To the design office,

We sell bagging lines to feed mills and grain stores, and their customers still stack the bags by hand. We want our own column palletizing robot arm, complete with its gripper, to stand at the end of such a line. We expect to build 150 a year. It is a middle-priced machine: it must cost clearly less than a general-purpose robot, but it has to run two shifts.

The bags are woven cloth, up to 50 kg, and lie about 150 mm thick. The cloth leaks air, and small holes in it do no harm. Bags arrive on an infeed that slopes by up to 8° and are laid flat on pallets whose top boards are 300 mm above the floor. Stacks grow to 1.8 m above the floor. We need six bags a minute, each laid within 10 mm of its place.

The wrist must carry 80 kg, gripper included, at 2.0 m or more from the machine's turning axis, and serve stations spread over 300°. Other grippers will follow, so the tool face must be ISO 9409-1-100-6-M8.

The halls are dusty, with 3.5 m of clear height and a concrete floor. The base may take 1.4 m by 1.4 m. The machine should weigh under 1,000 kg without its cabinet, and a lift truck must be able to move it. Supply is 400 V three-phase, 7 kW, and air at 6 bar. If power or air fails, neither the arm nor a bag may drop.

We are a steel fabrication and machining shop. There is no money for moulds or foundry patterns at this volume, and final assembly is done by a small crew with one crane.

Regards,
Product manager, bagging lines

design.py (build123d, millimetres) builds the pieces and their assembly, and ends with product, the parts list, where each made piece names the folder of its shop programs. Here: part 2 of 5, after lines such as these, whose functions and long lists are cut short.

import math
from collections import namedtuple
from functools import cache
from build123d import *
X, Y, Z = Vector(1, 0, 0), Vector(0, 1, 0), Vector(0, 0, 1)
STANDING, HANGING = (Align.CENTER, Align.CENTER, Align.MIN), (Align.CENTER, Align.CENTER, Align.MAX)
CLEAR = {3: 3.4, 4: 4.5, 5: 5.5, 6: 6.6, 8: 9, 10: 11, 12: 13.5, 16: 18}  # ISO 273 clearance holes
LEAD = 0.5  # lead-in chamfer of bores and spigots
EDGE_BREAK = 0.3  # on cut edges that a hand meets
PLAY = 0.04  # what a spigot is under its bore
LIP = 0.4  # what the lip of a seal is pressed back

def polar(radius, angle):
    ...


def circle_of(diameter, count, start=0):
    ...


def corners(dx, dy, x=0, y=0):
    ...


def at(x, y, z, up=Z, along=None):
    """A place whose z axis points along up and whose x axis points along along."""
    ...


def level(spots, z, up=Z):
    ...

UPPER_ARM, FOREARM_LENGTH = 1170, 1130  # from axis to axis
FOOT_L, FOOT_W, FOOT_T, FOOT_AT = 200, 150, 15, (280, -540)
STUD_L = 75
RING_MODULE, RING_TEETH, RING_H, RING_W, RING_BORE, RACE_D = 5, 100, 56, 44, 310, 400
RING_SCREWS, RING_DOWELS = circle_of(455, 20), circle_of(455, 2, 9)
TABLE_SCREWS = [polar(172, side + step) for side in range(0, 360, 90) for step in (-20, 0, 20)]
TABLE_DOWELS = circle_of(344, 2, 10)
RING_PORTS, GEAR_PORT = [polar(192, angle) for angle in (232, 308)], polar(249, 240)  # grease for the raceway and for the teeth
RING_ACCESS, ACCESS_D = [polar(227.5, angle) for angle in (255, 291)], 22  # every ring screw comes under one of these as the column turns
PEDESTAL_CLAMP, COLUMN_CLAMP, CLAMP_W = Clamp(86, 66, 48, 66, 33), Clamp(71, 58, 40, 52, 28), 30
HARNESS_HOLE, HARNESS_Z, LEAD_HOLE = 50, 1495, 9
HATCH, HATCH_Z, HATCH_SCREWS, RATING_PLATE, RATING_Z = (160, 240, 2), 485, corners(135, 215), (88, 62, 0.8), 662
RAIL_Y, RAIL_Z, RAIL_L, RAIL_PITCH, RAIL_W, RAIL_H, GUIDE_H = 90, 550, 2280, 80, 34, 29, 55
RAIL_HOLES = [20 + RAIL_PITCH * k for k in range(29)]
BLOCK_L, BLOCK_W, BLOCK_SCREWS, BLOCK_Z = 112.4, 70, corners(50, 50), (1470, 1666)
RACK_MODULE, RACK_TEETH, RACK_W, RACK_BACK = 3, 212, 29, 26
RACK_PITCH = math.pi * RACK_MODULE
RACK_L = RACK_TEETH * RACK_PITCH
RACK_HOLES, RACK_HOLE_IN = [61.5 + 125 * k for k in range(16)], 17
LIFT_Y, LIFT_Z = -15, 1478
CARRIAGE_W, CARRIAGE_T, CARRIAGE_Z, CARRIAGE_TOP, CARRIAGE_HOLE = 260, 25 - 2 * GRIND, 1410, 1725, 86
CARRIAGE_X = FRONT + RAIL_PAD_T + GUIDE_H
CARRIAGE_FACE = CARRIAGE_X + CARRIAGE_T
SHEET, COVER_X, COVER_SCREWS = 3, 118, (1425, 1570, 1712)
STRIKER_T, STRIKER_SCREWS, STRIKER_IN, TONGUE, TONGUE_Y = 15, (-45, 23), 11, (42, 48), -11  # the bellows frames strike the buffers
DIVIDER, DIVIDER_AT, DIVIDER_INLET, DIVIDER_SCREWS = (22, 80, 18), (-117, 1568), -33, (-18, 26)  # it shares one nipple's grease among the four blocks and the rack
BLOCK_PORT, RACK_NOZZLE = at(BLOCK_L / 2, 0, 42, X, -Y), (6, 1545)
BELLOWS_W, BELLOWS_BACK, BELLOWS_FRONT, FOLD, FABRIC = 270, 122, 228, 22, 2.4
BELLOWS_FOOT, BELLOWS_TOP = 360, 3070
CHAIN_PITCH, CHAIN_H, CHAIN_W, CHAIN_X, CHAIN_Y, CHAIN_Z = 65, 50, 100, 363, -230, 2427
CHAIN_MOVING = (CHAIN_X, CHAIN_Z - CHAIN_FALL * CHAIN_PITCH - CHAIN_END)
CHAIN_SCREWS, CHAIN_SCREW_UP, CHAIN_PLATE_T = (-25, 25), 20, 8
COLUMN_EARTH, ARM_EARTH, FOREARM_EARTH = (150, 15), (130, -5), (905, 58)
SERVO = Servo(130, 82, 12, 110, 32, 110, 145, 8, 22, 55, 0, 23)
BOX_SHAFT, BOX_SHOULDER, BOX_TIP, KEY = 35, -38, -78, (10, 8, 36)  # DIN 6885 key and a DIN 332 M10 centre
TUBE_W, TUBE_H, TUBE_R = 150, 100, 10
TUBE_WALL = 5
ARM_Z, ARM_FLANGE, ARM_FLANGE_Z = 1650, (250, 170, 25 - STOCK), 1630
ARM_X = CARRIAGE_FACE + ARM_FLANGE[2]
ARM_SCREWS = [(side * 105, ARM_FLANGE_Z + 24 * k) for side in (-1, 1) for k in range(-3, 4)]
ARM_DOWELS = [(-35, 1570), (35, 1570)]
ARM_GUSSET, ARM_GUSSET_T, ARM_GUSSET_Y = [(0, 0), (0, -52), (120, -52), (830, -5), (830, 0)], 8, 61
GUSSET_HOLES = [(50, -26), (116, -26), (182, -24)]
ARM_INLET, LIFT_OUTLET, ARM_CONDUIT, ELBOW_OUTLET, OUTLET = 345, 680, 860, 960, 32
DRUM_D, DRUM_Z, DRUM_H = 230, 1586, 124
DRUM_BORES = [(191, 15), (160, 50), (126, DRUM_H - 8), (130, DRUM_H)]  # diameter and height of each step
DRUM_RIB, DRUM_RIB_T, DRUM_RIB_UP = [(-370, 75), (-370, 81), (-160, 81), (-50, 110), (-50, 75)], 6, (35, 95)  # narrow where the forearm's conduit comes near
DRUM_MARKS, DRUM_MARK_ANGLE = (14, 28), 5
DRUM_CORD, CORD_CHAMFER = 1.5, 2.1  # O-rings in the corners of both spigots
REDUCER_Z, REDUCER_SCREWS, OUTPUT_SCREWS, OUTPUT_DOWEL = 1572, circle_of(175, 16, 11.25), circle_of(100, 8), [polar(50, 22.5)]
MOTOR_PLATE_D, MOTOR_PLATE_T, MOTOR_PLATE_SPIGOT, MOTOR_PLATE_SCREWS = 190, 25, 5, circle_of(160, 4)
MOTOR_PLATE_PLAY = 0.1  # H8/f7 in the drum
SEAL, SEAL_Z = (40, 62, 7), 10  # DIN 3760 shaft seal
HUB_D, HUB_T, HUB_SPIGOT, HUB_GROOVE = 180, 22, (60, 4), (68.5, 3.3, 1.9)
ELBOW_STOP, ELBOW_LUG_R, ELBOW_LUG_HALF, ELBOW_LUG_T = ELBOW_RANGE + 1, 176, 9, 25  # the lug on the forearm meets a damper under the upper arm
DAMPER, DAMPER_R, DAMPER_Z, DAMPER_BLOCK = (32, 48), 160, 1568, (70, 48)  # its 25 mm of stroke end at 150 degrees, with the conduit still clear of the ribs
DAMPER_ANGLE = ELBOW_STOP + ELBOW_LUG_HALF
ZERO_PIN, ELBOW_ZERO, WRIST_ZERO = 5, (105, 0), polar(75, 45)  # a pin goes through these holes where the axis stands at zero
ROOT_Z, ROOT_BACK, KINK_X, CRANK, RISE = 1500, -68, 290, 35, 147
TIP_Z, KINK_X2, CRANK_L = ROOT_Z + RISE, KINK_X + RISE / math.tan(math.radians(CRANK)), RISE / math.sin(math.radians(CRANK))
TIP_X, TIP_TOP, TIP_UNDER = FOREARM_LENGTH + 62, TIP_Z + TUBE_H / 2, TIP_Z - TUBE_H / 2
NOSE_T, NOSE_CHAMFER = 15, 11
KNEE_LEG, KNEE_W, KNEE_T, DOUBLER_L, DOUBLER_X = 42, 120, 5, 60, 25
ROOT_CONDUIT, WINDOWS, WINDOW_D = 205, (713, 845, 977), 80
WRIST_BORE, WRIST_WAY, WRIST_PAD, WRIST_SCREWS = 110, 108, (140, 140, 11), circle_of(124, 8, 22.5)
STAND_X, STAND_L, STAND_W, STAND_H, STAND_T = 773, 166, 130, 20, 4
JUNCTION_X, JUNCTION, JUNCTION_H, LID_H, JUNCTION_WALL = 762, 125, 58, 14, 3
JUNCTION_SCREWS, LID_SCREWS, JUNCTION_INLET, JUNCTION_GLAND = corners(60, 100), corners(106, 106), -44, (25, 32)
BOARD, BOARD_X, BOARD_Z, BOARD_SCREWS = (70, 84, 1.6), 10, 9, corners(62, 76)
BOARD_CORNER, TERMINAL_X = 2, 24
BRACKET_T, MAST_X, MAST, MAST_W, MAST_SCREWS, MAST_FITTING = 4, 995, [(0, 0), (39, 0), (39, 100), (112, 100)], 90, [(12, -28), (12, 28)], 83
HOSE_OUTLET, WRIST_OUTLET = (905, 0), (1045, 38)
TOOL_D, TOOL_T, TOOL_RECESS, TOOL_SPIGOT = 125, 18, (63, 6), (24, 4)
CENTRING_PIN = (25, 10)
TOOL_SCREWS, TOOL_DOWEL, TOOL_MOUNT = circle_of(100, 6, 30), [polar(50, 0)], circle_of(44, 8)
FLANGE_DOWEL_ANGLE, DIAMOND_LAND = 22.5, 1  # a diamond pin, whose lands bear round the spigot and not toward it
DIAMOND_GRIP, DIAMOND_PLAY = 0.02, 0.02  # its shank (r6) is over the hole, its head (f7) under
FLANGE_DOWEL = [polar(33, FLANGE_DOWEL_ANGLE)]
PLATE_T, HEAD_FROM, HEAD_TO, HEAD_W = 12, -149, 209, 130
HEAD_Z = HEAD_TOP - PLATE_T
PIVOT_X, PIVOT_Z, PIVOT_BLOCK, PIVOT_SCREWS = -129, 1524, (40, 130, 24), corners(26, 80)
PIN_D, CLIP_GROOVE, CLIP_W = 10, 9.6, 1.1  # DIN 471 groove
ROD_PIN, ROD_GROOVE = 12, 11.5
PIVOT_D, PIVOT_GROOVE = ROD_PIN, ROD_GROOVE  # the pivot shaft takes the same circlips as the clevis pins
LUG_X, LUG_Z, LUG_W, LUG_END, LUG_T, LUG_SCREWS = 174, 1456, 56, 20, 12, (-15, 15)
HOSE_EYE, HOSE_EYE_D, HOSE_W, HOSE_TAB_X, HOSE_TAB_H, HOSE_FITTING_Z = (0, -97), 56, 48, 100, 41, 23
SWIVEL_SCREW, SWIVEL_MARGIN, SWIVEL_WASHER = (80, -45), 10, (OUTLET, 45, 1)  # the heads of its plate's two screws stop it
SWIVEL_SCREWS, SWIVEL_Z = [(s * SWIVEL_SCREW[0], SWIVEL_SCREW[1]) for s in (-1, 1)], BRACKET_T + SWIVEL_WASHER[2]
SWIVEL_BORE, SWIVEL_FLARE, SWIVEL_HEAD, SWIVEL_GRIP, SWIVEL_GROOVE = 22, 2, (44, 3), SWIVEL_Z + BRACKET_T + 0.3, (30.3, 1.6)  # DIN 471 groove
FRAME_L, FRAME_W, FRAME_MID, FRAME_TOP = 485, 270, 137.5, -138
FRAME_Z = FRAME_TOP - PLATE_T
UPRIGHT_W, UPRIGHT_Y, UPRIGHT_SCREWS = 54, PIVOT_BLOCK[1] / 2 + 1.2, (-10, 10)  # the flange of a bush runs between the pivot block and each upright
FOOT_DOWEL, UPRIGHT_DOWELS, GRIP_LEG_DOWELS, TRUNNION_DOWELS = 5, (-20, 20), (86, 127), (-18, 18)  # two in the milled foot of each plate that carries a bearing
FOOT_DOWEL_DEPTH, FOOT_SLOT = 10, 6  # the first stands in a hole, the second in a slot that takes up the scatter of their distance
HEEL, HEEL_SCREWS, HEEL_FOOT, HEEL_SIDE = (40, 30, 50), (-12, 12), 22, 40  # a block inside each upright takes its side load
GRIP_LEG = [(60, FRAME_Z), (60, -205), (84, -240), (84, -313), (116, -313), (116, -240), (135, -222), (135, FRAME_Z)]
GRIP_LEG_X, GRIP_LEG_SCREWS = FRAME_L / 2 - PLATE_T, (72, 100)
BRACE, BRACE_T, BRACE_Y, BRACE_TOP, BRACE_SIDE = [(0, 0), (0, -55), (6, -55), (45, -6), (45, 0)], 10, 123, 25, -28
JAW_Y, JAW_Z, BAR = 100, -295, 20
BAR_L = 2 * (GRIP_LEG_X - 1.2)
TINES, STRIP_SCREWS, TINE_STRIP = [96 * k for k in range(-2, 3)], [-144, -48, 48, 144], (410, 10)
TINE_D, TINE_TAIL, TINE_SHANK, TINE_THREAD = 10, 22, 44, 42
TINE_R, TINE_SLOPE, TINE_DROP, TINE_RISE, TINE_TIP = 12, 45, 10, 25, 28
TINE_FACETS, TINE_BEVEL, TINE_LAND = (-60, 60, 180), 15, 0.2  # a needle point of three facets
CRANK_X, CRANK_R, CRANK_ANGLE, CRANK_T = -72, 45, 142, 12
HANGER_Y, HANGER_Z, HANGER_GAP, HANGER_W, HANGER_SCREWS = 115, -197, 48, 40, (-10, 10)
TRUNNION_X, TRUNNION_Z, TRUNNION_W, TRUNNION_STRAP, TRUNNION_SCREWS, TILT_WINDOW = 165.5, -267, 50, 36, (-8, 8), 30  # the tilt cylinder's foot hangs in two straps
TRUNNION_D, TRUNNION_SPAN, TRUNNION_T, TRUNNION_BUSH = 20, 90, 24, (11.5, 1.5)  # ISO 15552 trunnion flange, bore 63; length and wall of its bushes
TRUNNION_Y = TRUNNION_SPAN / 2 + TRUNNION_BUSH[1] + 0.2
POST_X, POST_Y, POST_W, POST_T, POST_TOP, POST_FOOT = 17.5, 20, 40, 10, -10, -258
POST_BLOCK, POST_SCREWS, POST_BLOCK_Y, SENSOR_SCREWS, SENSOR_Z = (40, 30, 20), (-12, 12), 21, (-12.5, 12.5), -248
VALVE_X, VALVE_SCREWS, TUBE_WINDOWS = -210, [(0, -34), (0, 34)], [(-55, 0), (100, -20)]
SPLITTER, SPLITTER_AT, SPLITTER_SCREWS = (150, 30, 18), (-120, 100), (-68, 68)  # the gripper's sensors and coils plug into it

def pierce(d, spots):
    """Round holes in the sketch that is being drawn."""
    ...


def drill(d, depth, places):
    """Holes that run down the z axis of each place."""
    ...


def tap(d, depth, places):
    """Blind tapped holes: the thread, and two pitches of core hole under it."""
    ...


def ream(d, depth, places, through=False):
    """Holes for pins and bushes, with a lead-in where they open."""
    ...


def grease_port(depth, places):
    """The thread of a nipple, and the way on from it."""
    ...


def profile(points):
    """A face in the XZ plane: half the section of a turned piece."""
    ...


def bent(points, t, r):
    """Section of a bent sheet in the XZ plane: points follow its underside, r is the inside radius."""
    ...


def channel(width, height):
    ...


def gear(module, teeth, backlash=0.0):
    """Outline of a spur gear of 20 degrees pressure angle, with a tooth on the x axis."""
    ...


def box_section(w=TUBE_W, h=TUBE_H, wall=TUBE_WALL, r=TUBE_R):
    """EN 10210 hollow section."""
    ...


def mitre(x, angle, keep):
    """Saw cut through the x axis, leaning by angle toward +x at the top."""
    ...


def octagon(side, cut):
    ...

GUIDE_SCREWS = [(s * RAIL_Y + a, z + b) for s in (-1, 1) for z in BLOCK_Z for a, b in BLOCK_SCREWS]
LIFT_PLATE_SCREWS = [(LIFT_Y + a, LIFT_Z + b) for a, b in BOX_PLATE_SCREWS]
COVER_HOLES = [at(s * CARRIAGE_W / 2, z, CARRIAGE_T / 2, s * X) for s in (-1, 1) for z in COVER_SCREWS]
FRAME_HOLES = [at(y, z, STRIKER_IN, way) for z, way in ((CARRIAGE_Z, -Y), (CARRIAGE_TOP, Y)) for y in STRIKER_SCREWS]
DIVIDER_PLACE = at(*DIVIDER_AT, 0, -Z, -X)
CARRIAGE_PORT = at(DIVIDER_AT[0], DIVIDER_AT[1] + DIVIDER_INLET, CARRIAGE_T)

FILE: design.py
def make_carriage_plate():
    with BuildPart() as plate:
        with BuildSketch():
            with Locations((0, CARRIAGE_Z)):
                Rectangle(CARRIAGE_W, CARRIAGE_TOP - CARRIAGE_Z, align=(Align.CENTER, Align.MIN))
            pierce(CARRIAGE_HOLE, [(LIFT_Y, LIFT_Z)])
            pierce(CLEAR[8], GUIDE_SCREWS)
            pierce(10, LIFT_PLATE_SCREWS + ARM_SCREWS)
        extrude(amount=CARRIAGE_T)
        ream(10, CARRIAGE_T, level(ARM_DOWELS, CARRIAGE_T))
        drill(14, 9, level(GUIDE_SCREWS, CARRIAGE_T))
        tap(5, 9, COVER_HOLES)
        tap(8, 17, FRAME_HOLES)
        grease_port(CARRIAGE_T, [CARRIAGE_PORT])
        tap(5, 10, [DIVIDER_PLACE * Pos(0, y, 0) for y in DIVIDER_SCREWS])
        tap(6, 8, level([RACK_NOZZLE], 0, -Z))
    return plate.part


def make_carriage_cover():
    with BuildPart() as cover:
        with BuildSketch():
            with Locations((COVER_X, CARRIAGE_Z)):
                Rectangle(CARRIAGE_FACE - COVER_X, CARRIAGE_TOP - CARRIAGE_Z, align=Align.MIN)
            pierce(CLEAR[5], [(CARRIAGE_X + CARRIAGE_T / 2, z) for z in COVER_SCREWS])
        extrude(amount=SHEET)
    return cover.part


def make_bellows_frame():
    with BuildPart() as frame:
        with BuildSketch():
            with Locations((BELLOWS_BACK, 0)):
                Rectangle(BELLOWS_FRONT - BELLOWS_BACK, BELLOWS_W, align=(Align.MIN, Align.CENTER))
            with Locations((CARRIAGE_X, 0)):
                RectangleRounded(CARRIAGE_X, BELLOWS_W - 40, 4, align=(Align.MAX, Align.CENTER), mode=Mode.SUBTRACT)
            with Locations((CARRIAGE_X, TONGUE_Y)):
                Rectangle(*TONGUE, align=(Align.MAX, Align.CENTER))
            pierce(CLEAR[8], [(CARRIAGE_X + STRIKER_IN, y) for y in STRIKER_SCREWS])
        extrude(amount=STRIKER_T)
    return frame.part


# ---- Upper arm
def make_arm_flange():
    with BuildPart() as flange:
        with BuildSketch():
            with Locations((0, ARM_FLANGE_Z)):
                RectangleRounded(*ARM_FLANGE[:2], 4)
            pierce(CLEAR[10], ARM_SCREWS)
        extrude(amount=ARM_FLANGE[2])
        ream(10, ARM_FLANGE[2], level(ARM_DOWELS, 0, -Z))
    return flange.part


def make_arm_tube():
    with BuildPart() as tube:
        with BuildSketch(Plane.YZ.offset(ARM_X)):
            add(box_section())
        extrude(amount=UPPER_ARM - ARM_X)
        drill(DRUM_D, TUBE_H, [at(UPPER_ARM, 0, TUBE_H / 2)])
        drill(HARNESS_HOLE, TUBE_WALL, [at(ARM_INLET, -TUBE_W / 2, 0, -Y)])
        drill(OUTLET, TUBE_WALL, [at(LIFT_OUTLET, 0, -TUBE_H / 2, -Z), at(ELBOW_OUTLET, 0, TUBE_H / 2)])
        drill(36, TUBE_WALL, [at(ARM_CONDUIT, 0, TUBE_H / 2)])  # M36 x 1.5
    return tube.part


def make_arm_gusset():
    with BuildPart() as gusset:
        with BuildSketch():
            Polygon(*ARM_GUSSET, align=None)
            pierce(32, GUSSET_HOLES)
            pierce(20, [(246, -21)])
        extrude(amount=ARM_GUSSET_T)
        free = gusset.edges().filter_by(Plane.XY).filter_by(lambda e: e.center().X > 1 and e.center().Y < -1)
        chamfer(free, EDGE_BREAK)  # dressed by hand: its taper suits no vise
    return gusset.part


def make_drum_rib():
    with BuildPart() as rib:
        with BuildSketch():
            Polygon(*DRUM_RIB[::-1], align=None)
            pierce(DRUM_D, [(0, 0)])
        extrude(amount=DRUM_RIB_T)
        free = rib.edges().filter_by(Plane.XY).filter_by(GeomType.LINE).filter_by(lambda e: e.center().Y > TUBE_W / 2 + 1)
        chamfer(free, EDGE_BREAK)  # dressed by hand: its taper suits no vise
    return rib.part


def make_chain_bracket():
    foot = ARM_Z - TUBE_H / 2 + TUBE_R - CHAIN_MOVING[1]
    with BuildPart() as plate:
        with BuildSketch():
            Polygon((TUBE_W / 2, foot), (TUBE_W / 2 + 40, foot), (-CHAIN_Y + 55, 0), (-CHAIN_Y + 55, 38), (-CHAIN_Y - 55, 38), (TUBE_W / 2, foot + TUBE_H - 2 * TUBE_R), align=None)
            pierce(6, [(y - CHAIN_Y, CHAIN_SCREW_UP) for y in CHAIN_SCREWS])
            pierce(5, [ARM_EARTH])
        extrude(amount=CHAIN_PLATE_T)
    return plate.part


DRUM_HOLES = [at(*polar(DRUM_D / 2, DRUM_MARK_ANGLE), z, Vector(polar(1, DRUM_MARK_ANGLE))) for z in DRUM_MARKS]
GREASE_OUTLET = at(0, -DRUM_D / 2, 85, -Y)  # the grease comes in under the hub and rises through the reducer
DAMPERS = [Rot(0, 0, s * DAMPER_ANGLE) * at(DAMPER_R, s * DAMPER[1], DAMPER_Z, -s * Y) for s in (-1, 1)]
DAMPER_BLOCK_Z = ARM_Z - TUBE_H / 2 - DAMPER_BLOCK[1]


def drum_bore():
    (d1, h1), (d2, h2), (d3, h3), (d4, h4) = DRUM_BORES
    return [(d1 / 2, 0), (d1 / 2, h1), (d2 / 2 + CORD_CHAMFER, h1), (d2 / 2, h1 + CORD_CHAMFER), (d2 / 2, h2), (d3 / 2, h2), (d3 / 2, h3), (d4 / 2, h3), (d4 / 2, h4 - CORD_CHAMFER), (d4 / 2 + CORD_CHAMFER, h4)]


def make_elbow_drum():
    r = DRUM_D / 2
    with BuildPart() as drum:
        revolve(profile([*drum_bore(), (r - 2, DRUM_H), (r, DRUM_H - 2), (r, 2), (r - 2, 0)]), Axis.Z)
        tap(8, 18, level(REDUCER_SCREWS, DRUM_BORES[0][1], -Z))
        tap(8, 18, level(MOTOR_PLATE_SCREWS, DRUM_H))
        tap(6, 10, DRUM_HOLES)
        drill(6, 10, [GREASE_OUTLET])
        drill(5, r, [GREASE_OUTLET])
        ream(ZERO_PIN, 8, level([ELBOW_ZERO], 0, -Z))
    return drum.part


def damper_face(x):
    """Half the width of the damper block at x from the elbow."""
    return (DAMPER[1] + x * math.sin(math.radians(DAMPER_ANGLE))) / math.cos(math.radians(DAMPER_ANGLE))


def make_damper_block():
    near, far = -DRUM_D / 2, -DRUM_D / 2 - DAMPER_BLOCK[0]
    with BuildPart() as block:
        with BuildSketch():
            Polygon((near, damper_face(near)), (far, damper_face(far)), (far, -damper_face(far)), (near, -damper_face(near)), align=None)
        extrude(amount=DAMPER_BLOCK[1])
        tap(10, 12, [Pos(0, 0, -DAMPER_BLOCK_Z) * place for place in DAMPERS])
    return block.part


def motor_plate_bore():
    floor = MOTOR_PLATE_T - 7
    return [(SERVO.pilot / 2 + LEAD, MOTOR_PLATE_T), (SERVO.pilot / 2, MOTOR_PLATE_T - LEAD), (SERVO.pilot / 2, floor), (SEAL[1] / 2 + LEAD, floor), (SEAL[1] / 2, floor - LEAD),
            (SEAL[1] / 2, SEAL_Z), (SEAL[0] / 2 + 5, SEAL_Z), (SEAL[0] / 2 + 5, -MOTOR_PLATE_SPIGOT)]


def make_motor_plate():
    r, spigot = MOTOR_PLATE_D / 2, (DRUM_BORES[-1][0] - MOTOR_PLATE_PLAY) / 2
    with BuildPart() as plate:
        revolve(profile([*motor_plate_bore(), (spigot - LEAD, -MOTOR_PLATE_SPIGOT), (spigot, LEAD - MOTOR_PLATE_SPIGOT), (spigot, 0), (r, 0), (r, MOTOR_PLATE_T - 2), (r - 2, MOTOR_PLATE_T)]), Axis.Z)
        drill(CLEAR[8], MOTOR_PLATE_T, level(MOTOR_PLATE_SCREWS, MOTOR_PLATE_T))
        drill(8, MOTOR_PLATE_T, level(circle_of(SERVO.circle, 4, 45), MOTOR_PLATE_T))
    return plate.part


# ---- Forearm
def spigot_outline(d, t, spigot):
    """Top of a disc with a centring spigot, from the axis outward."""
    r, top = (spigot[0] - PLAY) / 2, t + spigot[1]
    return [(r - LEAD, top), (r, top - LEAD), (r, t), (d / 2 - 1, t), (d / 2, t - 1)]


def make_elbow_hub():
    mean, width, depth = HUB_GROOVE
    with BuildPart() as hub:
        revolve(profile([(0, 0), (0, HUB_T + HUB_SPIGOT[1]), *spigot_outline(HUB_D, HUB_T, HUB_SPIGOT), (HUB_D / 2, EDGE_BREAK), (HUB_D / 2 - EDGE_BREAK, 0)]), Axis.Z)
        with BuildSketch(Plane.XY.offset(HUB_T)):
            Circle((mean + width) / 2)
            pierce(mean - width, [(0, 0)])
        extrude(amount=-depth, mode=Mode.SUBTRACT)  # O-ring groove
        drill(CLEAR[10], HUB_T, level(OUTPUT_SCREWS, HUB_T))
        ream(8, HUB_T, level(OUTPUT_DOWEL, HUB_T))
        grease_port(HUB_T + HUB_SPIGOT[1], [at(0, 0, 0, -Z)])
    return hub.part


def make_elbow_lug():
    with BuildPart() as lug:
        with BuildSketch():
            Polygon((0, 0), polar(ELBOW_LUG_R, -ELBOW_LUG_HALF), polar(ELBOW_LUG_R, ELBOW_LUG_HALF), align=None)
            pierce(HUB_D, [(0, 0)])
        extrude(amount=ELBOW_LUG_T)
        ream(ZERO_PIN, ELBOW_LUG_T, level([ELBOW_ZERO], 0, -Z))
    return lug.part


def make_root_tube():
    with BuildPart() as tube:
        with BuildSketch(Plane.YZ.offset(ROOT_BACK)):
            add(box_section())
        extrude(amount=KINK_X - ROOT_BACK + TUBE_H)
        mitre(KINK_X, -CRANK / 2, Keep.BOTTOM)
        drill(CLEAR[10], TUBE_WALL, level([*OUTPUT_SCREWS, ELBOW_ZERO], TUBE_H / 2))
        drill(18, TUBE_H, [at(0, 0, TUBE_H / 2)])  # for the grease gun
        drill(18, TUBE_WALL, level([*OUTPUT_SCREWS, ELBOW_ZERO], -TUBE_H / 2, -Z))  # for the screws and their driver
        drill(36, TUBE_WALL, [at(ROOT_CONDUIT, 0, TUBE_H / 2)])  # M36 x 1.5
    return tube.part


def make_crank_tube():
    with BuildPart() as tube:
        with BuildSketch(Plane.YZ.offset(-TUBE_H)):
            add(box_section())
        extrude(amount=CRANK_L + 2 * TUBE_H)
        mitre(0, CRANK / 2, Keep.TOP)
        mitre(CRANK_L, CRANK / 2, Keep.BOTTOM)
    return tube.part


def make_wrist_tube():
    top = TUBE_H / 2
    with BuildPart() as tube:
        with BuildSketch(Plane.YZ.offset(KINK_X2 - TUBE_H)):
            add(box_section())
        extrude(amount=TIP_X - KINK_X2 + TUBE_H)
        mitre(KINK_X2, -CRANK / 2, Keep.TOP)
        drill(WRIST_WAY, TUBE_H, [at(FOREARM_LENGTH, 0, top)])
        drill(WINDOW_D, TUBE_WALL, [at(x, 0, -top, -Z) for x in WINDOWS])
        drill(14, TUBE_WALL, [at(JUNCTION_X + JUNCTION_INLET, 0, top)])
        drill(OUTLET, TUBE_WALL, level([HOSE_OUTLET, WRIST_OUTLET], top))
        drill(5, TUBE_WALL, level([*[(MAST_X - x, y) for x, y in MAST_SCREWS], FOREARM_EARTH], top))
    return tube.part


def make_forearm_nose():
    edge = TUBE_W / 2
    with BuildPart() as nose:
        with BuildSketch():
            RectangleRounded(TUBE_W, TUBE_H, TUBE_R)
        extrude(amount=NOSE_T)
        for s in (-1, 1):
            extrude(profile([(s * edge, NOSE_T - NOSE_CHAMFER), (s * edge, NOSE_T), (s * (edge - NOSE_CHAMFER), NOSE_T)]), amount=TUBE_H, both=True, mode=Mode.SUBTRACT)
    return nose.part


KNEE_SECTION = [(-KNEE_LEG, 0), (0, 0), polar(KNEE_LEG, CRANK)]


def make_knee_plate():
    with BuildPart() as plate:
        extrude(bent(KNEE_SECTION, KNEE_T, KNEE_T), amount=KNEE_W / 2, both=True)
    return plate.part


def make_crank_doubler():
    with BuildPart() as plate:
        with BuildSketch():
            RectangleRounded(DOUBLER_L, KNEE_W, 3)
        extrude(amount=KNEE_T)
    return plate.part


def make_wrist_pad():
    with BuildPart() as pad:
        with BuildSketch():
            add(octagon(WRIST_PAD[0], 10))
            pierce(WRIST_BORE, [(0, 0)])
            pierce(6, WRIST_SCREWS)
        extrude(amount=WRIST_PAD[2])
        chamfer(pad.edges().filter_by(GeomType.CIRCLE).filter_by(lambda e: e.radius > 50).sort_by(Axis.Z)[0], LEAD)
        ream(ZERO_PIN, 8, level([WRIST_ZERO], 0, -Z))
    return pad.part


STAND_SECTION = channel(STAND_L, STAND_H)


def make_box_stand():
    shift = JUNCTION_X - STAND_X
    with BuildPart() as stand:
        extrude(bent(STAND_SECTION, STAND_T, STAND_T), amount=STAND_W / 2, both=True)
        drill(4, STAND_T, [at(shift + x, y, STAND_T) for x, y in JUNCTION_SCREWS])
        drill(16, STAND_T, [at(shift + JUNCTION_INLET, 0, STAND_T)])  # M16 x 1.5
    return stand.part


def make_stand_rib():
    with BuildPart() as rib:
        Box(STAND_W - 10, STAND_H - STAND_T, SHEET, align=STANDING)
    return rib.part


def make_conduit_mast():
    with BuildPart() as mast:
        extrude(bent(MAST, BRACKET_T, BRACKET_T), amount=MAST_W / 2, both=True)
        drill(CLEAR[5], BRACKET_T, level(MAST_SCREWS, BRACKET_T))
        drill(25, BRACKET_T, [at(MAST_FITTING, 0, MAST[-1][1] + BRACKET_T)])  # M25 x 1.5
    return mast.part


def make_terminal_board():
    with BuildPart() as board:
        with BuildSketch():
            RectangleRounded(*BOARD[:2], BOARD_CORNER)
            pierce(3.2, BOARD_SCREWS)
        extrude(amount=BOARD[2])
    return board.part


# ---- Gripper head
def tool_recess():
    d, depth = TOOL_RECESS
    return [(d / 2 + LEAD, 0), (d / 2, LEAD), (d / 2, depth)]


def make_tool_flange():
    with BuildPart() as flange:
        revolve(profile([(0, TOOL_RECESS[1]), (0, TOOL_T + TOOL_SPIGOT[1]), *spigot_outline(TOOL_D, TOOL_T, TOOL_SPIGOT), (TOOL_D / 2, 1), (TOOL_D / 2 - 1, 0), *tool_recess()]), Axis.Z)
        drill(8, TOOL_T, level(TOOL_SCREWS, TOOL_T))
        ream(8, TOOL_T, level(TOOL_DOWEL, 0, -Z))
        ream(6, 8, level(FLANGE_DOWEL, TOOL_T))
        drill(CLEAR[6], TOOL_T, level(TOOL_MOUNT, TOOL_T))
        drill(11, TOOL_RECESS[1] + 6, level(TOOL_MOUNT, 0, -Z))
    return flange.part


def centring_outline():
    """From the end of the pin to the top of the disc."""
    pin, disc, low, high = (CENTRING_PIN[0] - PLAY) / 2, (TOOL_RECESS[0] - PLAY) / 2, -CENTRING_PIN[1], TOOL_RECESS[1] - 0.1
    return [(pin - LEAD, low), (pin, low + LEAD), (pin, 0), (disc, 0), (disc, high - LEAD), (disc - LEAD, high)]


def make_centring_disc():
    outline = centring_outline()
    with BuildPart() as disc:
        revolve(profile([(0, outline[0][1]), *outline, (0, outline[-1][1])]), Axis.Z)
    return disc.part


def make_head_plate():
    with BuildPart() as plate:
        with BuildSketch():
            with Locations((HEAD_FROM, 0)):
                RectangleRounded(HEAD_TO - HEAD_FROM, HEAD_W, 2, align=(Align.MIN, Align.CENTER))
            pierce(CLEAR[8], TOOL_SCREWS)
            pierce(CLEAR[6], [(PIVOT_X + x, y) for x, y in PIVOT_SCREWS] + [(LUG_X + x, 0) for x in LUG_SCREWS])
            pierce(6, SWIVEL_SCREWS)
        extrude(amount=PLATE_T)
        ream(8, PLATE_T, level(TOOL_DOWEL, PLATE_T))
        ream(CENTRING_PIN[0], PLATE_T, [at(0, 0, PLATE_T)])
        ream(ZERO_PIN, PLATE_T, level([WRIST_ZERO], 0, -Z))
    return plate.part


def make_pivot_block():
    length, width, height = PIVOT_BLOCK
    with BuildPart() as block:
        Box(length, width, height, align=HANGING)
        drill(6, height, level(PIVOT_SCREWS, 0))
        ream(PIVOT_D, width, [at(0, width / 2, PIVOT_Z - HEAD_Z, Y)], through=True)
        drill(6, height + PIVOT_Z - HEAD_Z, [at(0, 0, -height, -Z)])  # set screw
    return block.part


PIVOT_SEAT, PIVOT_END = UPRIGHT_Y + PLATE_T, UPRIGHT_Y + PLATE_T + 3.5


def make_pivot_shaft():
    r = PIVOT_D / 2 - 0.01  # f7, to run in the bushes
    half = [(r, PIVOT_SEAT), (PIVOT_GROOVE / 2, PIVOT_SEAT), (PIVOT_GROOVE / 2, PIVOT_SEAT + CLIP_W), (r, PIVOT_SEAT + CLIP_W), (r, PIVOT_END - LEAD), (r - LEAD, PIVOT_END), (0, PIVOT_END)]
    with BuildPart() as shaft:
        revolve(profile([*half, *[(x, -z) for x, z in half[::-1]]]), Axis.Z)
    return shaft.part


def make_tilt_lug():
    top, centre = HEAD_Z - LUG_Z, LUG_W / 2 - LUG_END
    with BuildPart() as lug:
        with BuildSketch():
            with Locations((0, centre)):
                Rectangle(LUG_W, top - centre, align=(Align.CENTER, Align.MIN))
                Circle(LUG_W / 2)
        extrude(amount=LUG_T)
        ream(ROD_PIN, LUG_T, [at(0, 0, LUG_T)], through=True)
        tap(6, 15, [at(x, top, LUG_T / 2, Y) for x in LUG_SCREWS])
    return lug.part


def make_swivel_plate():
    (x, y), edge = SWIVEL_SCREW, SWIVEL_MARGIN
    half = [(HOSE_EYE_D / 4, HOSE_EYE[1] - HOSE_EYE_D / 2), (x + edge, y - 2 * edge), (x + edge, y + edge)]
    with BuildPart() as plate:
        with BuildSketch() as outline:
            Polygon(*half, *[(-a, b) for a, b in half[::-1]], align=None)
            fillet(outline.vertices(), edge / 2)
            pierce(TOOL_D + 5, [(0, 0)])
            pierce(OUTLET, [HOSE_EYE])
            pierce(CLEAR[6], SWIVEL_SCREWS)
        extrude(amount=BRACKET_T)
    return plate.part


SWIVEL_SHANK, SWIVEL_END = OUTLET / 2 - 0.15, -SWIVEL_GRIP - SWIVEL_GROOVE[1] - 3


def make_swivel_bush():
    """The hose and the cable run through it; its head lies on z = 0."""
    (head, top), (groove, width), bore = SWIVEL_HEAD, SWIVEL_GROOVE, SWIVEL_BORE / 2
    with BuildPart() as bush:
        revolve(profile([(bore + SWIVEL_FLARE, top), (head / 2, top), (head / 2, 0), (SWIVEL_SHANK, 0), (SWIVEL_SHANK, -SWIVEL_GRIP), (groove / 2, -SWIVEL_GRIP), (groove / 2, -SWIVEL_GRIP - width), (SWIVEL_SHANK, -SWIVEL_GRIP - width),
                         (SWIVEL_SHANK, SWIVEL_END + LEAD), (SWIVEL_SHANK - LEAD, SWIVEL_END), (bore + SWIVEL_FLARE, SWIVEL_END), (bore, SWIVEL_END + SWIVEL_FLARE), (bore, top - SWIVEL_FLARE)]), Axis.Z)
    return bush.part


HOSE_SECTION = [(0, 0), (HOSE_TAB_X, 0), (HOSE_TAB_X, HOSE_TAB_H)]


def make_hose_bracket():
    with BuildPart() as bracket:
        extrude(bent(HOSE_SECTION, BRACKET_T, BRACKET_T), amount=HOSE_W / 2, both=True)
        Cylinder(HOSE_EYE_D / 2, BRACKET_T, align=STANDING)
        drill(OUTLET, BRACKET_T, [at(0, 0, BRACKET_T)])
        drill(25, BRACKET_T, [at(HOSE_TAB_X, 0, HOSE_FITTING_Z, X)])  # M25 x 1.5
    return bracket.part


# ---- Gripper frame and jaws
def both_ways(spots):
    return [*spots, *[(-x, -y) for x, y in spots]]


def under_legs(row):
    return [spot for y in row for spot in corners(2 * GRIP_LEG_X + PLATE_T, 2 * y)]


def under_pair(x, y, row):
    """Spots in the feet of two plates whose inner faces stand at plus and minus y."""
    return [(x + step, s * (y + PLATE_T / 2)) for s in (-1, 1) for step in row]


def dowel_seats(row, y, out):
    """A reamed hole and a slot in line with it, in the foot of a plate; both have a lead-in."""
    hole, slot = (at(x, y, PLATE_T / 2, out, X) for x in row)
    ream(FOOT_DOWEL, FOOT_DOWEL_DEPTH, [hole])
    for over, depth, taper in ((0, FOOT_DOWEL_DEPTH, 0), (2 * LEAD, LEAD, 45)):
        with BuildSketch(slot * Rot(180, 0, 0)) as mouth:
            SlotOverall(FOOT_SLOT + over, FOOT_DOWEL + over)
        extrude(mouth.sketch, amount=depth, taper=taper, mode=Mode.SUBTRACT)


LEG_HOLES = under_legs(GRIP_LEG_SCREWS)
BRACE_HOLES = corners(2 * (GRIP_LEG_X - BRACE_TOP), 2 * BRACE_Y)

UPRIGHT_HOLES = under_pair(-FRAME_MID, UPRIGHT_Y, UPRIGHT_SCREWS) + [(x - FRAME_MID, s * (UPRIGHT_Y - HEEL_FOOT)) for s in (-1, 1) for x in HEEL_SCREWS]
TRUNNION_HOLES = under_pair(TRUNNION_X, TRUNNION_Y, TRUNNION_SCREWS)
DOWELS_UP, DOWELS_DOWN = under_pair(-FRAME_MID, UPRIGHT_Y, UPRIGHT_DOWELS), under_legs(GRIP_LEG_DOWELS) + under_pair(TRUNNION_X, TRUNNION_Y, TRUNNION_DOWELS)
HANGER_HOLES = both_ways([(CRANK_X, HANGER_Y + y) for y in HANGER_SCREWS])
POST_HOLES = [(POST_X + x, POST_Y + POST_T + POST_BLOCK_Y) for x in POST_SCREWS]
VALVE_HOLES = [(VALVE_X + x, y) for x, y in VALVE_SCREWS]


def make_frame_plate():
    with BuildPart() as plate:
        with BuildSketch():
            RectangleRounded(FRAME_L, FRAME_W, 1)
            pierce(CLEAR[6], LEG_HOLES + UPRIGHT_HOLES + TRUNNION_HOLES)
            pierce(CLEAR[5], BRACE_HOLES)
            pierce(6, HANGER_HOLES + POST_HOLES)
            pierce(5, VALVE_HOLES)
            pierce(4, [(SPLITTER_AT[0] + x, SPLITTER_AT[1]) for x in SPLITTER_SCREWS])
            pierce(46, TUBE_WINDOWS)
            pierce(TILT_WINDOW, [(TRUNNION_X, 0)])
            with Locations((POST_X, POST_Y + POST_T / 2)):
                RectangleRounded(POST_W + 4, POST_T + 4, 2, mode=Mode.SUBTRACT)
        extrude(amount=PLATE_T)
        ream(FOOT_DOWEL, PLATE_T, level(DOWELS_UP + DOWELS_DOWN, PLATE_T), through=True)
    return plate.part


def make_upright():
    half = UPRIGHT_W / 2
    with BuildPart() as upright:
        with BuildSketch():
            Polygon((-half, FRAME_TOP), (half, FRAME_TOP), (half, 14), (14, half), (-14, half), (-half, 14), align=None)
        extrude(amount=PLATE_T)
        ream(PIVOT_D + 2, PLATE_T, [at(0, 0, 0, -Z)])
        tap(6, 15, [at(x, FRAME_TOP, PLATE_T / 2, -Y) for x in UPRIGHT_SCREWS])
        dowel_seats(UPRIGHT_DOWELS, FRAME_TOP, -Y)
        tap(5, 8.5, [at(x, FRAME_TOP + HEEL_SIDE, 0, -Z) for x in HEEL_SCREWS])
    return upright.part


HEEL_SCREW_SEATS = [at(x, HEEL_SIDE, 2.5 - HEEL[1], -Z) for x in HEEL_SCREWS]


def make_upright_heel():
    """The face that lies against the upright is z = 0, the foot y = 0."""
    width, depth, height = HEEL
    with BuildPart() as heel:
        Box(width, height, depth, align=(Align.CENTER, Align.MIN, Align.MAX))
        drill(CLEAR[5], depth, [at(x, HEEL_SIDE, 0) for x in HEEL_SCREWS])
        drill(10, depth, [place * at(0, 0, 0, -Z) for place in HEEL_SCREW_SEATS])
        tap(6, 15, [at(x, 0, -HEEL_FOOT, -Y) for x in HEEL_SCREWS])
    return heel.part


def make_gripper_leg():
    with BuildPart() as leg:
        with BuildSketch():
            Polygon(*GRIP_LEG, align=None)
            pierce(CLEAR[5], [(BRACE_Y, FRAME_Z + BRACE_SIDE)])
        extrude(amount=PLATE_T)
        ream(PIN_D + 2, PLATE_T, [at(JAW_Y, JAW_Z, PLATE_T)], through=True)
        tap(6, 15, [at(y, FRAME_Z, PLATE_T / 2, Y) for y in GRIP_LEG_SCREWS])
        dowel_seats(GRIP_LEG_DOWELS, FRAME_Z, Y)
    return leg.part


def make_leg_brace():
    with BuildPart() as brace:
        with BuildSketch():
            Polygon(*BRACE, align=None)
        extrude(amount=BRACE_T)
        tap(5, 10, [at(BRACE_TOP, 0, BRACE_T / 2, Y), at(0, BRACE_SIDE, BRACE_T / 2, -X)])
    return brace.part


def make_trunnion_block():
    top, foot, strap = FRAME_Z - TRUNNION_Z, TRUNNION_W / 2, TRUNNION_STRAP / 2
    half = [(strap, 0), (strap, top - 30), (foot, top - 20), (foot, top)]
    with BuildPart() as block:
        with BuildSketch():
            Polygon(*half, *[(-x, y) for x, y in half[::-1]], align=None)
            Circle(strap)
        extrude(amount=PLATE_T)
        ream(TRUNNION_D + 2 * TRUNNION_BUSH[1], PLATE_T, [at(0, 0, 0, -Z)])
        tap(6, 15, [at(x, top, PLATE_T / 2, Y) for x in TRUNNION_SCREWS])
        dowel_seats(TRUNNION_DOWELS, top, Y)
    return block.part


HANGER_SECTION = channel(HANGER_GAP + 2 * BRACKET_T, FRAME_Z - HANGER_Z + 15)


def make_cylinder_hanger():
    half, pin = HANGER_GAP / 2 + BRACKET_T, FRAME_Z - HANGER_Z
    with BuildPart() as hanger:
        extrude(bent(HANGER_SECTION, BRACKET_T, BRACKET_T), amount=HANGER_W / 2, both=True)
        drill(CLEAR[6], BRACKET_T, [at(0, y, BRACKET_T) for y in HANGER_SCREWS])
        drill(PIN_D, 2 * half, [at(half, 0, pin, X)])
    return hanger.part


def make_jaw_bar():
    with BuildPart() as bar:
        Box(BAR_L, BAR, BAR)
        for d, row in ((CLEAR[TINE_D], TINES), (CLEAR[5], STRIP_SCREWS), (6, [CRANK_X])):
            drill(d, BAR, [at(x, BAR / 2, 0, Y) for x in row])
        tap(8, 16, [at(s * BAR_L / 2, 0, 0, s * X) for s in (-1, 1)])
    return bar.part


def make_tine_strip():
    with BuildPart() as strip:
        with BuildSketch():
            Rectangle(TINE_STRIP[0], BAR)
            pierce(TINE_D, [(x, 0) for x in TINES])
            pierce(5, [(x, 0) for x in STRIP_SCREWS])
        extrude(amount=TINE_STRIP[1])
    return strip.part


TINE_TURNS = TINE_SLOPE, TINE_SLOPE + TINE_RISE
KNEE_CUT, HEEL_CUT = (TINE_R * math.tan(math.radians(turn / 2)) for turn in TINE_TURNS)
TINE_KNEE = X * (TINE_SHANK - TINE_TAIL + KNEE_CUT)
TINE_HEEL = TINE_KNEE + X.rotate(Axis.Y, TINE_SLOPE) * (KNEE_CUT + TINE_DROP + HEEL_CUT)
TINE_END = TINE_HEEL + X.rotate(Axis.Y, -TINE_RISE) * (HEEL_CUT + TINE_TIP)
TINE_POINT, TINE_FACET_L = Pos(TINE_END) * Rot(0, -TINE_RISE, 0), TINE_D / 2 / math.sin(math.radians(TINE_BEVEL))


def make_tine():
    with BuildPart() as tine:
        with BuildLine() as path:
            Polyline(-X * TINE_TAIL, TINE_KNEE, TINE_HEEL, TINE_END)
            for corner in (TINE_KNEE, TINE_HEEL):
                fillet(path.vertices().sort_by_distance(corner)[0], TINE_R)
        with BuildSketch(Plane.YZ.offset(-TINE_TAIL)):
            Circle(TINE_D / 2)
        sweep()
        with Locations(*[TINE_POINT * Rot(roll, 0, 0) * Pos(0, 0, TINE_LAND) * Rot(0, TINE_BEVEL, 0) for roll in TINE_FACETS]):
            Box(2 * TINE_FACET_L, 2 * TINE_D, TINE_D, align=STANDING, mode=Mode.SUBTRACT)
    return tine.part


def make_jaw_crank():
    pin, half = Vector(polar(CRANK_R, CRANK_ANGLE)), BAR / 2
    across = Vector(polar(12, CRANK_ANGLE + 90))
    with BuildPart() as crank:
        with BuildSketch():
            Polygon((half - 1, -18), (half - 1, 18), (2 - half, 18), pin - across, pin + across, (-BAR, 8), (-BAR, -12), (-14, -18), align=None)
            with Locations(pin):
                Circle(12)
            with Locations((-half, 0)):
                Rectangle(BAR, BAR + 0.2, align=(Align.MIN, Align.CENTER), mode=Mode.SUBTRACT)
        extrude(amount=CRANK_T)
        ream(ROD_PIN, CRANK_T, [at(pin.X, pin.Y, CRANK_T)], through=True)
        drill(CLEAR[6], half, [at(-BAR, 0, CRANK_T / 2, -X)])
    return crank.part


def make_sensor_post():
    half = POST_W / 2
    with BuildPart() as post:
        with BuildSketch():
            Polygon((-half, POST_FOOT), (half, POST_FOOT), (half, POST_TOP - 8), (half - 8, POST_TOP), (8 - half, POST_TOP), (-half, POST_TOP - 8), align=None)
            pierce(8, [(0, POST_TOP - 20), (0, -195)])
            pierce(CLEAR[5], [(x, FRAME_TOP + POST_BLOCK[2] / 2) for x in POST_SCREWS])
            pierce(3, [(x, SENSOR_Z) for x in SENSOR_SCREWS])
        extrude(amount=POST_T)
    return post.part


def make_post_block():
    height = POST_BLOCK[2]
    with BuildPart() as block:
        Box(*POST_BLOCK, align=(Align.CENTER, Align.MIN, Align.MIN))
        drill(CLEAR[6], height, [at(x, POST_BLOCK_Y, height) for x in POST_SCREWS])
        tap(5, 12, [at(x, 0, height / 2, -Y) for x in POST_SCREWS])
    return block.part


# ---- Standard parts
@cache
def make_cap_screw(d, length):
    head, key = {3: (5.5, 2.5), 4: (7, 3), 5: (8.5, 4), 6: (10, 5), 8: (13, 6), 10: (16, 8), 12: (18, 10), 16: (24, 14)}[d]
    with BuildPart() as screw:
        revolve(profile([(0, -length), (d / 2 - 0.5, -length), (d / 2, 0.5 - length), (d / 2, 0), (head / 2, 0), (head / 2, 0.9 * d), (head / 2 - 0.1 * d, d), (0, d)]), Axis.Z)
        with BuildSketch(Plane.XY.offset(d)):
            RegularPolygon(key / 2, 6, major_radius=False)
        extrude(amount=-0.55 * d, mode=Mode.SUBTRACT)
    return screw.part


@cache
def make_button_screw(d, length):
    head, height, key = {5: (9.5, 2.75, 3), 6: (10.5, 3.3, 4), 10: (17.5, 5.5, 6)}[d]
    with BuildPart() as screw:
        revolve(profile([(0, -length), (d / 2, -length), (d / 2, 0), (head / 2, 0), (head / 2, 0.15 * height), (0.4 * head, 0.65 * height), (0.24 * head, height), (0, height)]), Axis.Z)
        with BuildSketch(Plane.XY.offset(height)):
            RegularPolygon(key / 2, 6, major_radius=False)
        extrude(amount=-0.6 * height, mode=Mode.SUBTRACT)
    return screw.part


def make_shoulder_screw():
    with BuildPart() as screw:
        revolve(profile([(0, -29), (4, -29), (4, -16), (4.98, -16), (4.98, 0), (8, 0), (8, 7), (0, 7)]), Axis.Z)
        with BuildSketch(Plane.XY.offset(7)):
            RegularPolygon(2.5, 6, major_radius=False)
        extrude(amount=-4, mode=Mode.SUBTRACT)
    return screw.part


@cache
def make_nut(d):
    flats, height = {10: (16, 8.4), 12: (17, 4), 16: (24, 14.8)}[d]  # M12 is the lock nut of a switch
    with BuildPart() as nut:
        with BuildSketch():
            RegularPolygon(flats / 2, 6, major_radius=False)
            pierce(d, [(0, 0)])
        extrude(amount=height)
    return nut.part


def make_pedestal_bolt():
    with BuildPart() as bolt:
        with BuildSketch():
            RegularPolygon(12, 6, major_radius=False)
        extrude(amount=10)
        add(make_pin(16, STUD_L, HANGING))
        Cylinder(8, 1, align=HANGING)
    return bolt.part


@cache
def make_ring(bore, outside, width):
    with BuildPart() as ring:
        with BuildSketch():
            Circle(outside / 2)
            pierce(bore, [(0, 0)])
        extrude(amount=width)
    return ring.part


@cache
def make_pin(d, length, align=STANDING):
    with BuildPart() as pin:
        Cylinder(d / 2, length, align=align)
        chamfer(pin.edges().filter_by(GeomType.CIRCLE), 0.6)
    return pin.part


def make_diamond_pin(d, length):
    """A round shank, and a head that is relieved to two lands on the y axis."""
    r, head = (d + DIAMOND_GRIP) / 2, (d - DIAMOND_PLAY) / 2
    with BuildPart() as pin:
        revolve(profile([(0, 0), (r - LEAD, 0), (r, LEAD), (r, length / 2), (head, length / 2), (head, length - LEAD), (head - LEAD, length), (0, length)]), Axis.Z)
        with BuildSketch(Plane.XY.offset(length / 2)):
            Polygon((DIAMOND_LAND / 2, -r), (d, -r), (d, r), (DIAMOND_LAND / 2, r), (d / 3, 0), align=None)
            mirror(about=Plane.YZ)
        extrude(amount=length, mode=Mode.SUBTRACT)
    return pin.part


def make_anchor():
    with BuildPart() as anchor:
        revolve(profile([(0, 0), (8, 0), (8, FOOT_T), (15, FOOT_T), (15, FOOT_T + 3), (8, FOOT_T + 3), (8, 62), (6, 64), (0, 64)]), Axis.Z)  # only what stands above the floor
        with Locations((0, 0, FOOT_T + 3)):
            add(make_nut(16))
    return anchor.part


@cache
def make_buffer(d, height, stud, stud_l):
    with BuildPart() as buffer:
        Cylinder(d / 2, height, align=STANDING)
        fillet(buffer.edges().sort_by(Axis.Z)[-1], d / 10)
        Cylinder(stud / 2, stud_l, align=HANGING)
    return buffer.part


@cache
def make_grommet(hole, wall):
    r = hole / 2
    with BuildPart() as grommet:
        revolve(profile([(r - 2, 2), (r + 2, 2), (r + 3, 0), (r, 0), (r, -wall), (r + 1.5, -wall), (r, -wall - 2), (r - 2, -wall - 2)]), Axis.Z)
    return grommet.part


@cache
def make_fitting(thread, thread_l, flats, body, height, bore):
    """Glands, conduit fittings and unions: thread below z = 0, hexagon and body above."""
    with BuildPart() as fitting:
        revolve(profile([(bore / 2, -thread_l), (thread / 2, -thread_l), (thread / 2, 0), (body / 2, 0), (body / 2, height - 3), (body / 2 - 2, height), (bore / 2, height)]), Axis.Z)
        with BuildSketch():
            RegularPolygon(flats / 2, 6, major_radius=False)
            pierce(bore, [(0, 0)])
        extrude(amount=height / 5)
    return fitting.part


@cache
def make_bush(bore, length, wall=1):
    r, rim = bore / 2, bore / 2 + 2 + 2 * wall
    with BuildPart() as bush:
        revolve(profile([(r + 0.01, wall), (rim, wall), (rim, 0), (r + wall, 0), (r + wall, wall - length), (r + 0.01, wall - length)]), Axis.Z)
    return bush.part


@cache
def make_clevis_pin(d, groove, grip):
    r = d / 2 - 0.03
    with BuildPart() as pin:
        revolve(profile([(0, 3), (d / 2 + 2, 3), (d / 2 + 3, 2), (d / 2 + 3, 0), (r, 0), (r, -grip), (groove / 2, -grip), (groove / 2, -grip - CLIP_W), (r, -grip - CLIP_W), (r, -grip - 3), (r - LEAD, -grip - 3.5), (0, -grip - 3.5)]), Axis.Z)
    return pin.part


@cache
def make_circlip(groove, t=1, width=1.8, lug=3.3):
    inner, gap, across = groove / 2, 2.4, 2.7  # DIN 471
    with BuildPart() as clip:
        with BuildSketch():
            with Locations((0, 0.2 * width)):
                Circle(inner + 0.8 * width)
            with Locations((0, -0.6 * inner)):
                Rectangle(gap + 6, inner + lug, align=(Align.CENTER, Align.MAX))
            Circle(inner + lug, mode=Mode.INTERSECT)
            pierce(groove, [(0, 0)])
            Rectangle(gap, inner + 2 * lug, align=(Align.CENTER, Align.MAX), mode=Mode.SUBTRACT)
            pierce(1.5, [(s * across, -inner - 1.2) for s in (-1, 1)])  # for the pliers
        extrude(amount=t)
    return clip.part


def make_key():
    width, height, length = KEY
    with BuildPart() as key:
        with BuildSketch(Plane.YZ.offset(BOX_SHAFT / 2 - 5)):
            with Locations((0, (BOX_SHOULDER + BOX_TIP) / 2)):
                SlotOverall(length, width - 0.02, rotation=90)
        extrude(amount=height)
    return key.part


def make_o_ring(bore, cord):
    with BuildPart() as ring:
        Torus((bore + cord) / 2, cord / 2)
    return ring.part


def make_lip_seal(shaft, outside, width):
    """DIN 3760, its open side at z = 0; the lip is drawn into the shaft."""
    r, rim = shaft / 2, outside / 2
    lip, wall, web = r + 0.15 * (rim - r), 0.27 * (rim - r), 0.7 * width
    with BuildPart() as seal:
        revolve(profile([(rim, 0), (rim, width), (lip, width), (lip, web), (r - LIP, 0.3 * width), (lip, 0.4), (r + wall, 1), (r + wall, web), (rim - wall, web), (rim - wall, 0)]), Axis.Z)
    return seal.part


def make_ring_seal():
    """It is stretched round the inner ring, and its lip is drawn into the top of the outer one."""
    r = (RACE_D - 3) / 2 - LIP
    with BuildPart() as seal:
        revolve(profile([(r, 1.5), (r + 3, 1.5), (r + 8, -LIP), (r + 9, 1), (r + 3, 5), (r, 5)]), Axis.Z)
    return seal.part


@cache
def make_grease_nipple():
    with BuildPart() as nipple:
        revolve(profile([(0, -5.5), (3, -5.5), (3, 0), (2.4, 3), (2.4, 5.5), (3.25, 7), (2, 10), (0, 10)]), Axis.Z)
        with BuildSketch():
            RegularPolygon(3.5, 6, major_radius=False)
        extrude(amount=3)
    return nipple.part


DIVIDER_OUTLETS = [at(-DIVIDER[0] / 2 - 5, y, 7, -X) for y in (-20, -10, 0, 10, 20)]


def make_grease_divider():
    with BuildPart() as divider:
        Box(*DIVIDER, align=STANDING)
        with Locations(*DIVIDER_OUTLETS):
            Cylinder(4, 6, align=HANGING)
        drill(CLEAR[5], DIVIDER[2], [at(0, y, DIVIDER[2]) for y in DIVIDER_SCREWS])
        drill(5, 6, [at(0, DIVIDER_INLET, 0, -Z)])
    return divider.part


@cache
def make_grease_union(height):
    """An elbow for 4 mm line, which leaves along x; the long one is a nozzle."""
    with BuildPart() as union:
        revolve(profile([(0, -5), (3, -5), (3, 0), (4.5, 0), (4.5, height), (0, height)]), Axis.Z)
        with Locations(at(0, 0, 7, X)):
            Cylinder(3.5, 11, align=STANDING)
    return union.part


def make_access_plug():
    r = (ACCESS_D + LIP) / 2
    with BuildPart() as plug:
        revolve(profile([(0, 2), (r + 1, 2), (r + 2, 0), (r, 0), (r, -8), (r - 1, -10), (r - 2, -10), (r - 2, 0), (0, 0)]), Axis.Z)
    return plug.part


@cache
def make_clamp_half(clamp):
    with BuildPart() as half:
        Box(clamp.length, CLAMP_W, clamp.height / 2, align=STANDING)
        drill(clamp.bore, CLAMP_W, [at(0, CLAMP_W / 2, clamp.height / 2, Y)])
        drill(CLEAR[6], clamp.height / 2, [at(s * clamp.screws / 2, 0, clamp.height / 2) for s in (-1, 1)])
    return half.part


def make_clamp_insert(clamp):
    """It is slit to go round the leads, and is drawn shut, a little into the clamp that squeezes it."""
    bore, r, end = clamp.insert / 2, (clamp.bore + LIP) / 2, CLAMP_W / 2
    half = [(r, end), (r + 2, end), (r + 2, end + 2), (bore + 2, end + 2), (bore, end)]
    with BuildPart() as insert:
        revolve(profile([*half, *[(x, -z) for x, z in half[::-1]]]), Axis.Z)
    return insert.part


def make_rating_plate():
    with BuildPart() as plate:
        with BuildSketch():
            RectangleRounded(*RATING_PLATE[:2], 3)
        extrude(amount=RATING_PLATE[2])
    return plate.part


# ---- Slewing ring, guides, racks, bellows and chain
BALL_D = 20


def make_outer_ring():
    with BuildPart() as ring:
        extrude(gear(RING_MODULE, RING_TEETH), amount=RING_W, dir=Z)
        drill(RACE_D + 4, RING_W, [at(0, 0, RING_W)])
        with Locations((0, 0, RING_H / 2)):
            Torus(RACE_D / 2, BALL_D / 2, mode=Mode.SUBTRACT)
        drill(CLEAR[12], RING_W, level(RING_SCREWS, RING_W))
        drill(20, 13, level(RING_SCREWS, RING_W))
        drill(10, 14, level(RING_DOWELS, 0, -Z))
    return ring.part


def make_inner_ring():
    with BuildPart() as ring:
        with Locations((0, 0, RING_H - RING_W)):
            add(make_ring(RING_BORE, RACE_D - 3, RING_W))
        with Locations((0, 0, RING_H / 2)):
            Torus(RACE_D / 2, BALL_D / 2, mode=Mode.SUBTRACT)
        drill(12, 26, level(TABLE_SCREWS, RING_H))
        drill(10, 14, level(TABLE_DOWELS, RING_H))
        drill(5, RING_H / 2, level(RING_PORTS, RING_H))
    return ring.part


def make_ring_balls():
    with BuildPart() as row:
        revolve(profile([(RACE_D / 2 - 1, -12), (RACE_D / 2 + 1, -12), (RACE_D / 2 + 1, 12), (RACE_D / 2 - 1, 12)]), Axis.Z)  # cage
        with PolarLocations(RACE_D / 2, 40):
            Sphere(BALL_D / 2 - 0.1, rotation=(0, 90, 0))
    return row.part


def rail_section(play=0.0):
    w, waist = RAIL_W / 2 + play, 12.5 + play
    half = [(w, 0), (w, 13), (waist, 17), (waist, 20), (w, 23), (w, RAIL_H - 1.5 + play), (w - 1.5, RAIL_H + play)]
    return Face(Wire.make_polygon([(0, y, z) for y, z in [*half, *[(-y, z) for y, z in half[::-1]]]]))


def make_rail():
    with BuildPart() as rail:
        extrude(rail_section(), amount=RAIL_L, dir=X)
        drill(CLEAR[8], RAIL_H, [at(x, 0, RAIL_H) for x in RAIL_HOLES])
        drill(14, 12, [at(x, 0, RAIL_H) for x in RAIL_HOLES])
    return rail.part


def make_rail_block():
    with BuildPart() as block:
        with Locations((0, 0, 7.5)):
            Box(80, BLOCK_W, GUIDE_H - 7.5, align=STANDING)
            Box(BLOCK_L, BLOCK_W - 2, GUIDE_H - 10, align=STANDING)  # end caps and seals
        extrude(rail_section(0.1), amount=BLOCK_L, both=True, mode=Mode.SUBTRACT)
        drill(8, 12, level(BLOCK_SCREWS, GUIDE_H))
        drill(6, 7, [BLOCK_PORT])
    return block.part


def make_rack():
    """Along x, the pitch line on y = 0, the teeth toward +y."""
    flank, root = math.tan(math.radians(20)) * RACK_MODULE, -1.25 * RACK_MODULE
    tooth = [(RACK_PITCH / 4 - 1.25 * flank, root), (RACK_PITCH / 4 + flank, RACK_MODULE), (3 * RACK_PITCH / 4 - flank, RACK_MODULE), (3 * RACK_PITCH / 4 + 1.25 * flank, root)]
    teeth = [(k * RACK_PITCH + x, y) for k in range(RACK_TEETH) for x, y in tooth]
    with BuildPart() as rack:
        with BuildSketch():
            Polygon((0.1, -RACK_BACK), (RACK_L - 0.1, -RACK_BACK), (RACK_L - 0.1, root), *teeth[::-1], (0.1, root), align=None)
        extrude(amount=RACK_W)
        drill(CLEAR[8], RACK_W, [at(x, -RACK_HOLE_IN, RACK_W) for x in RACK_HOLES])
        drill(14, 9, [at(x, -RACK_HOLE_IN, RACK_W) for x in RACK_HOLES])
    return rack.part


def bellows(stretches):
    """A three-sided bellows that stands on z = 0; each stretch is a number of folds and their height in all. A fold opens to 40 mm."""
    def section(z, inset):
        def side(d):
            return [(BELLOWS_BACK, d - BELLOWS_W / 2, z), (BELLOWS_FRONT - d, d - BELLOWS_W / 2, z), (BELLOWS_FRONT - d, BELLOWS_W / 2 - d, z), (BELLOWS_BACK, BELLOWS_W / 2 - d, z)]
        return Wire.make_polygon([*side(inset), *side(inset + FABRIC)[::-1]])

    creases = [(0, 0)]
    for folds, height in stretches:
        step = height / (2 * folds)
        creases += [(creases[-1][0] + step * k, math.sqrt(FOLD**2 - step**2) * (k % 2)) for k in range(1, 2 * folds + 1)]
    return Solid.make_loft([section(*crease) for crease in creases], ruled=True)


def make_lower_bellows():
    closed = 120
    return bellows([(29, closed), (25, CARRIAGE_Z - STRIKER_T - BELLOWS_FOOT - closed)])


def make_upper_bellows():
    closed = 85
    return bellows([(15, closed), (41, BELLOWS_TOP - CARRIAGE_TOP - STRIKER_T - closed)])
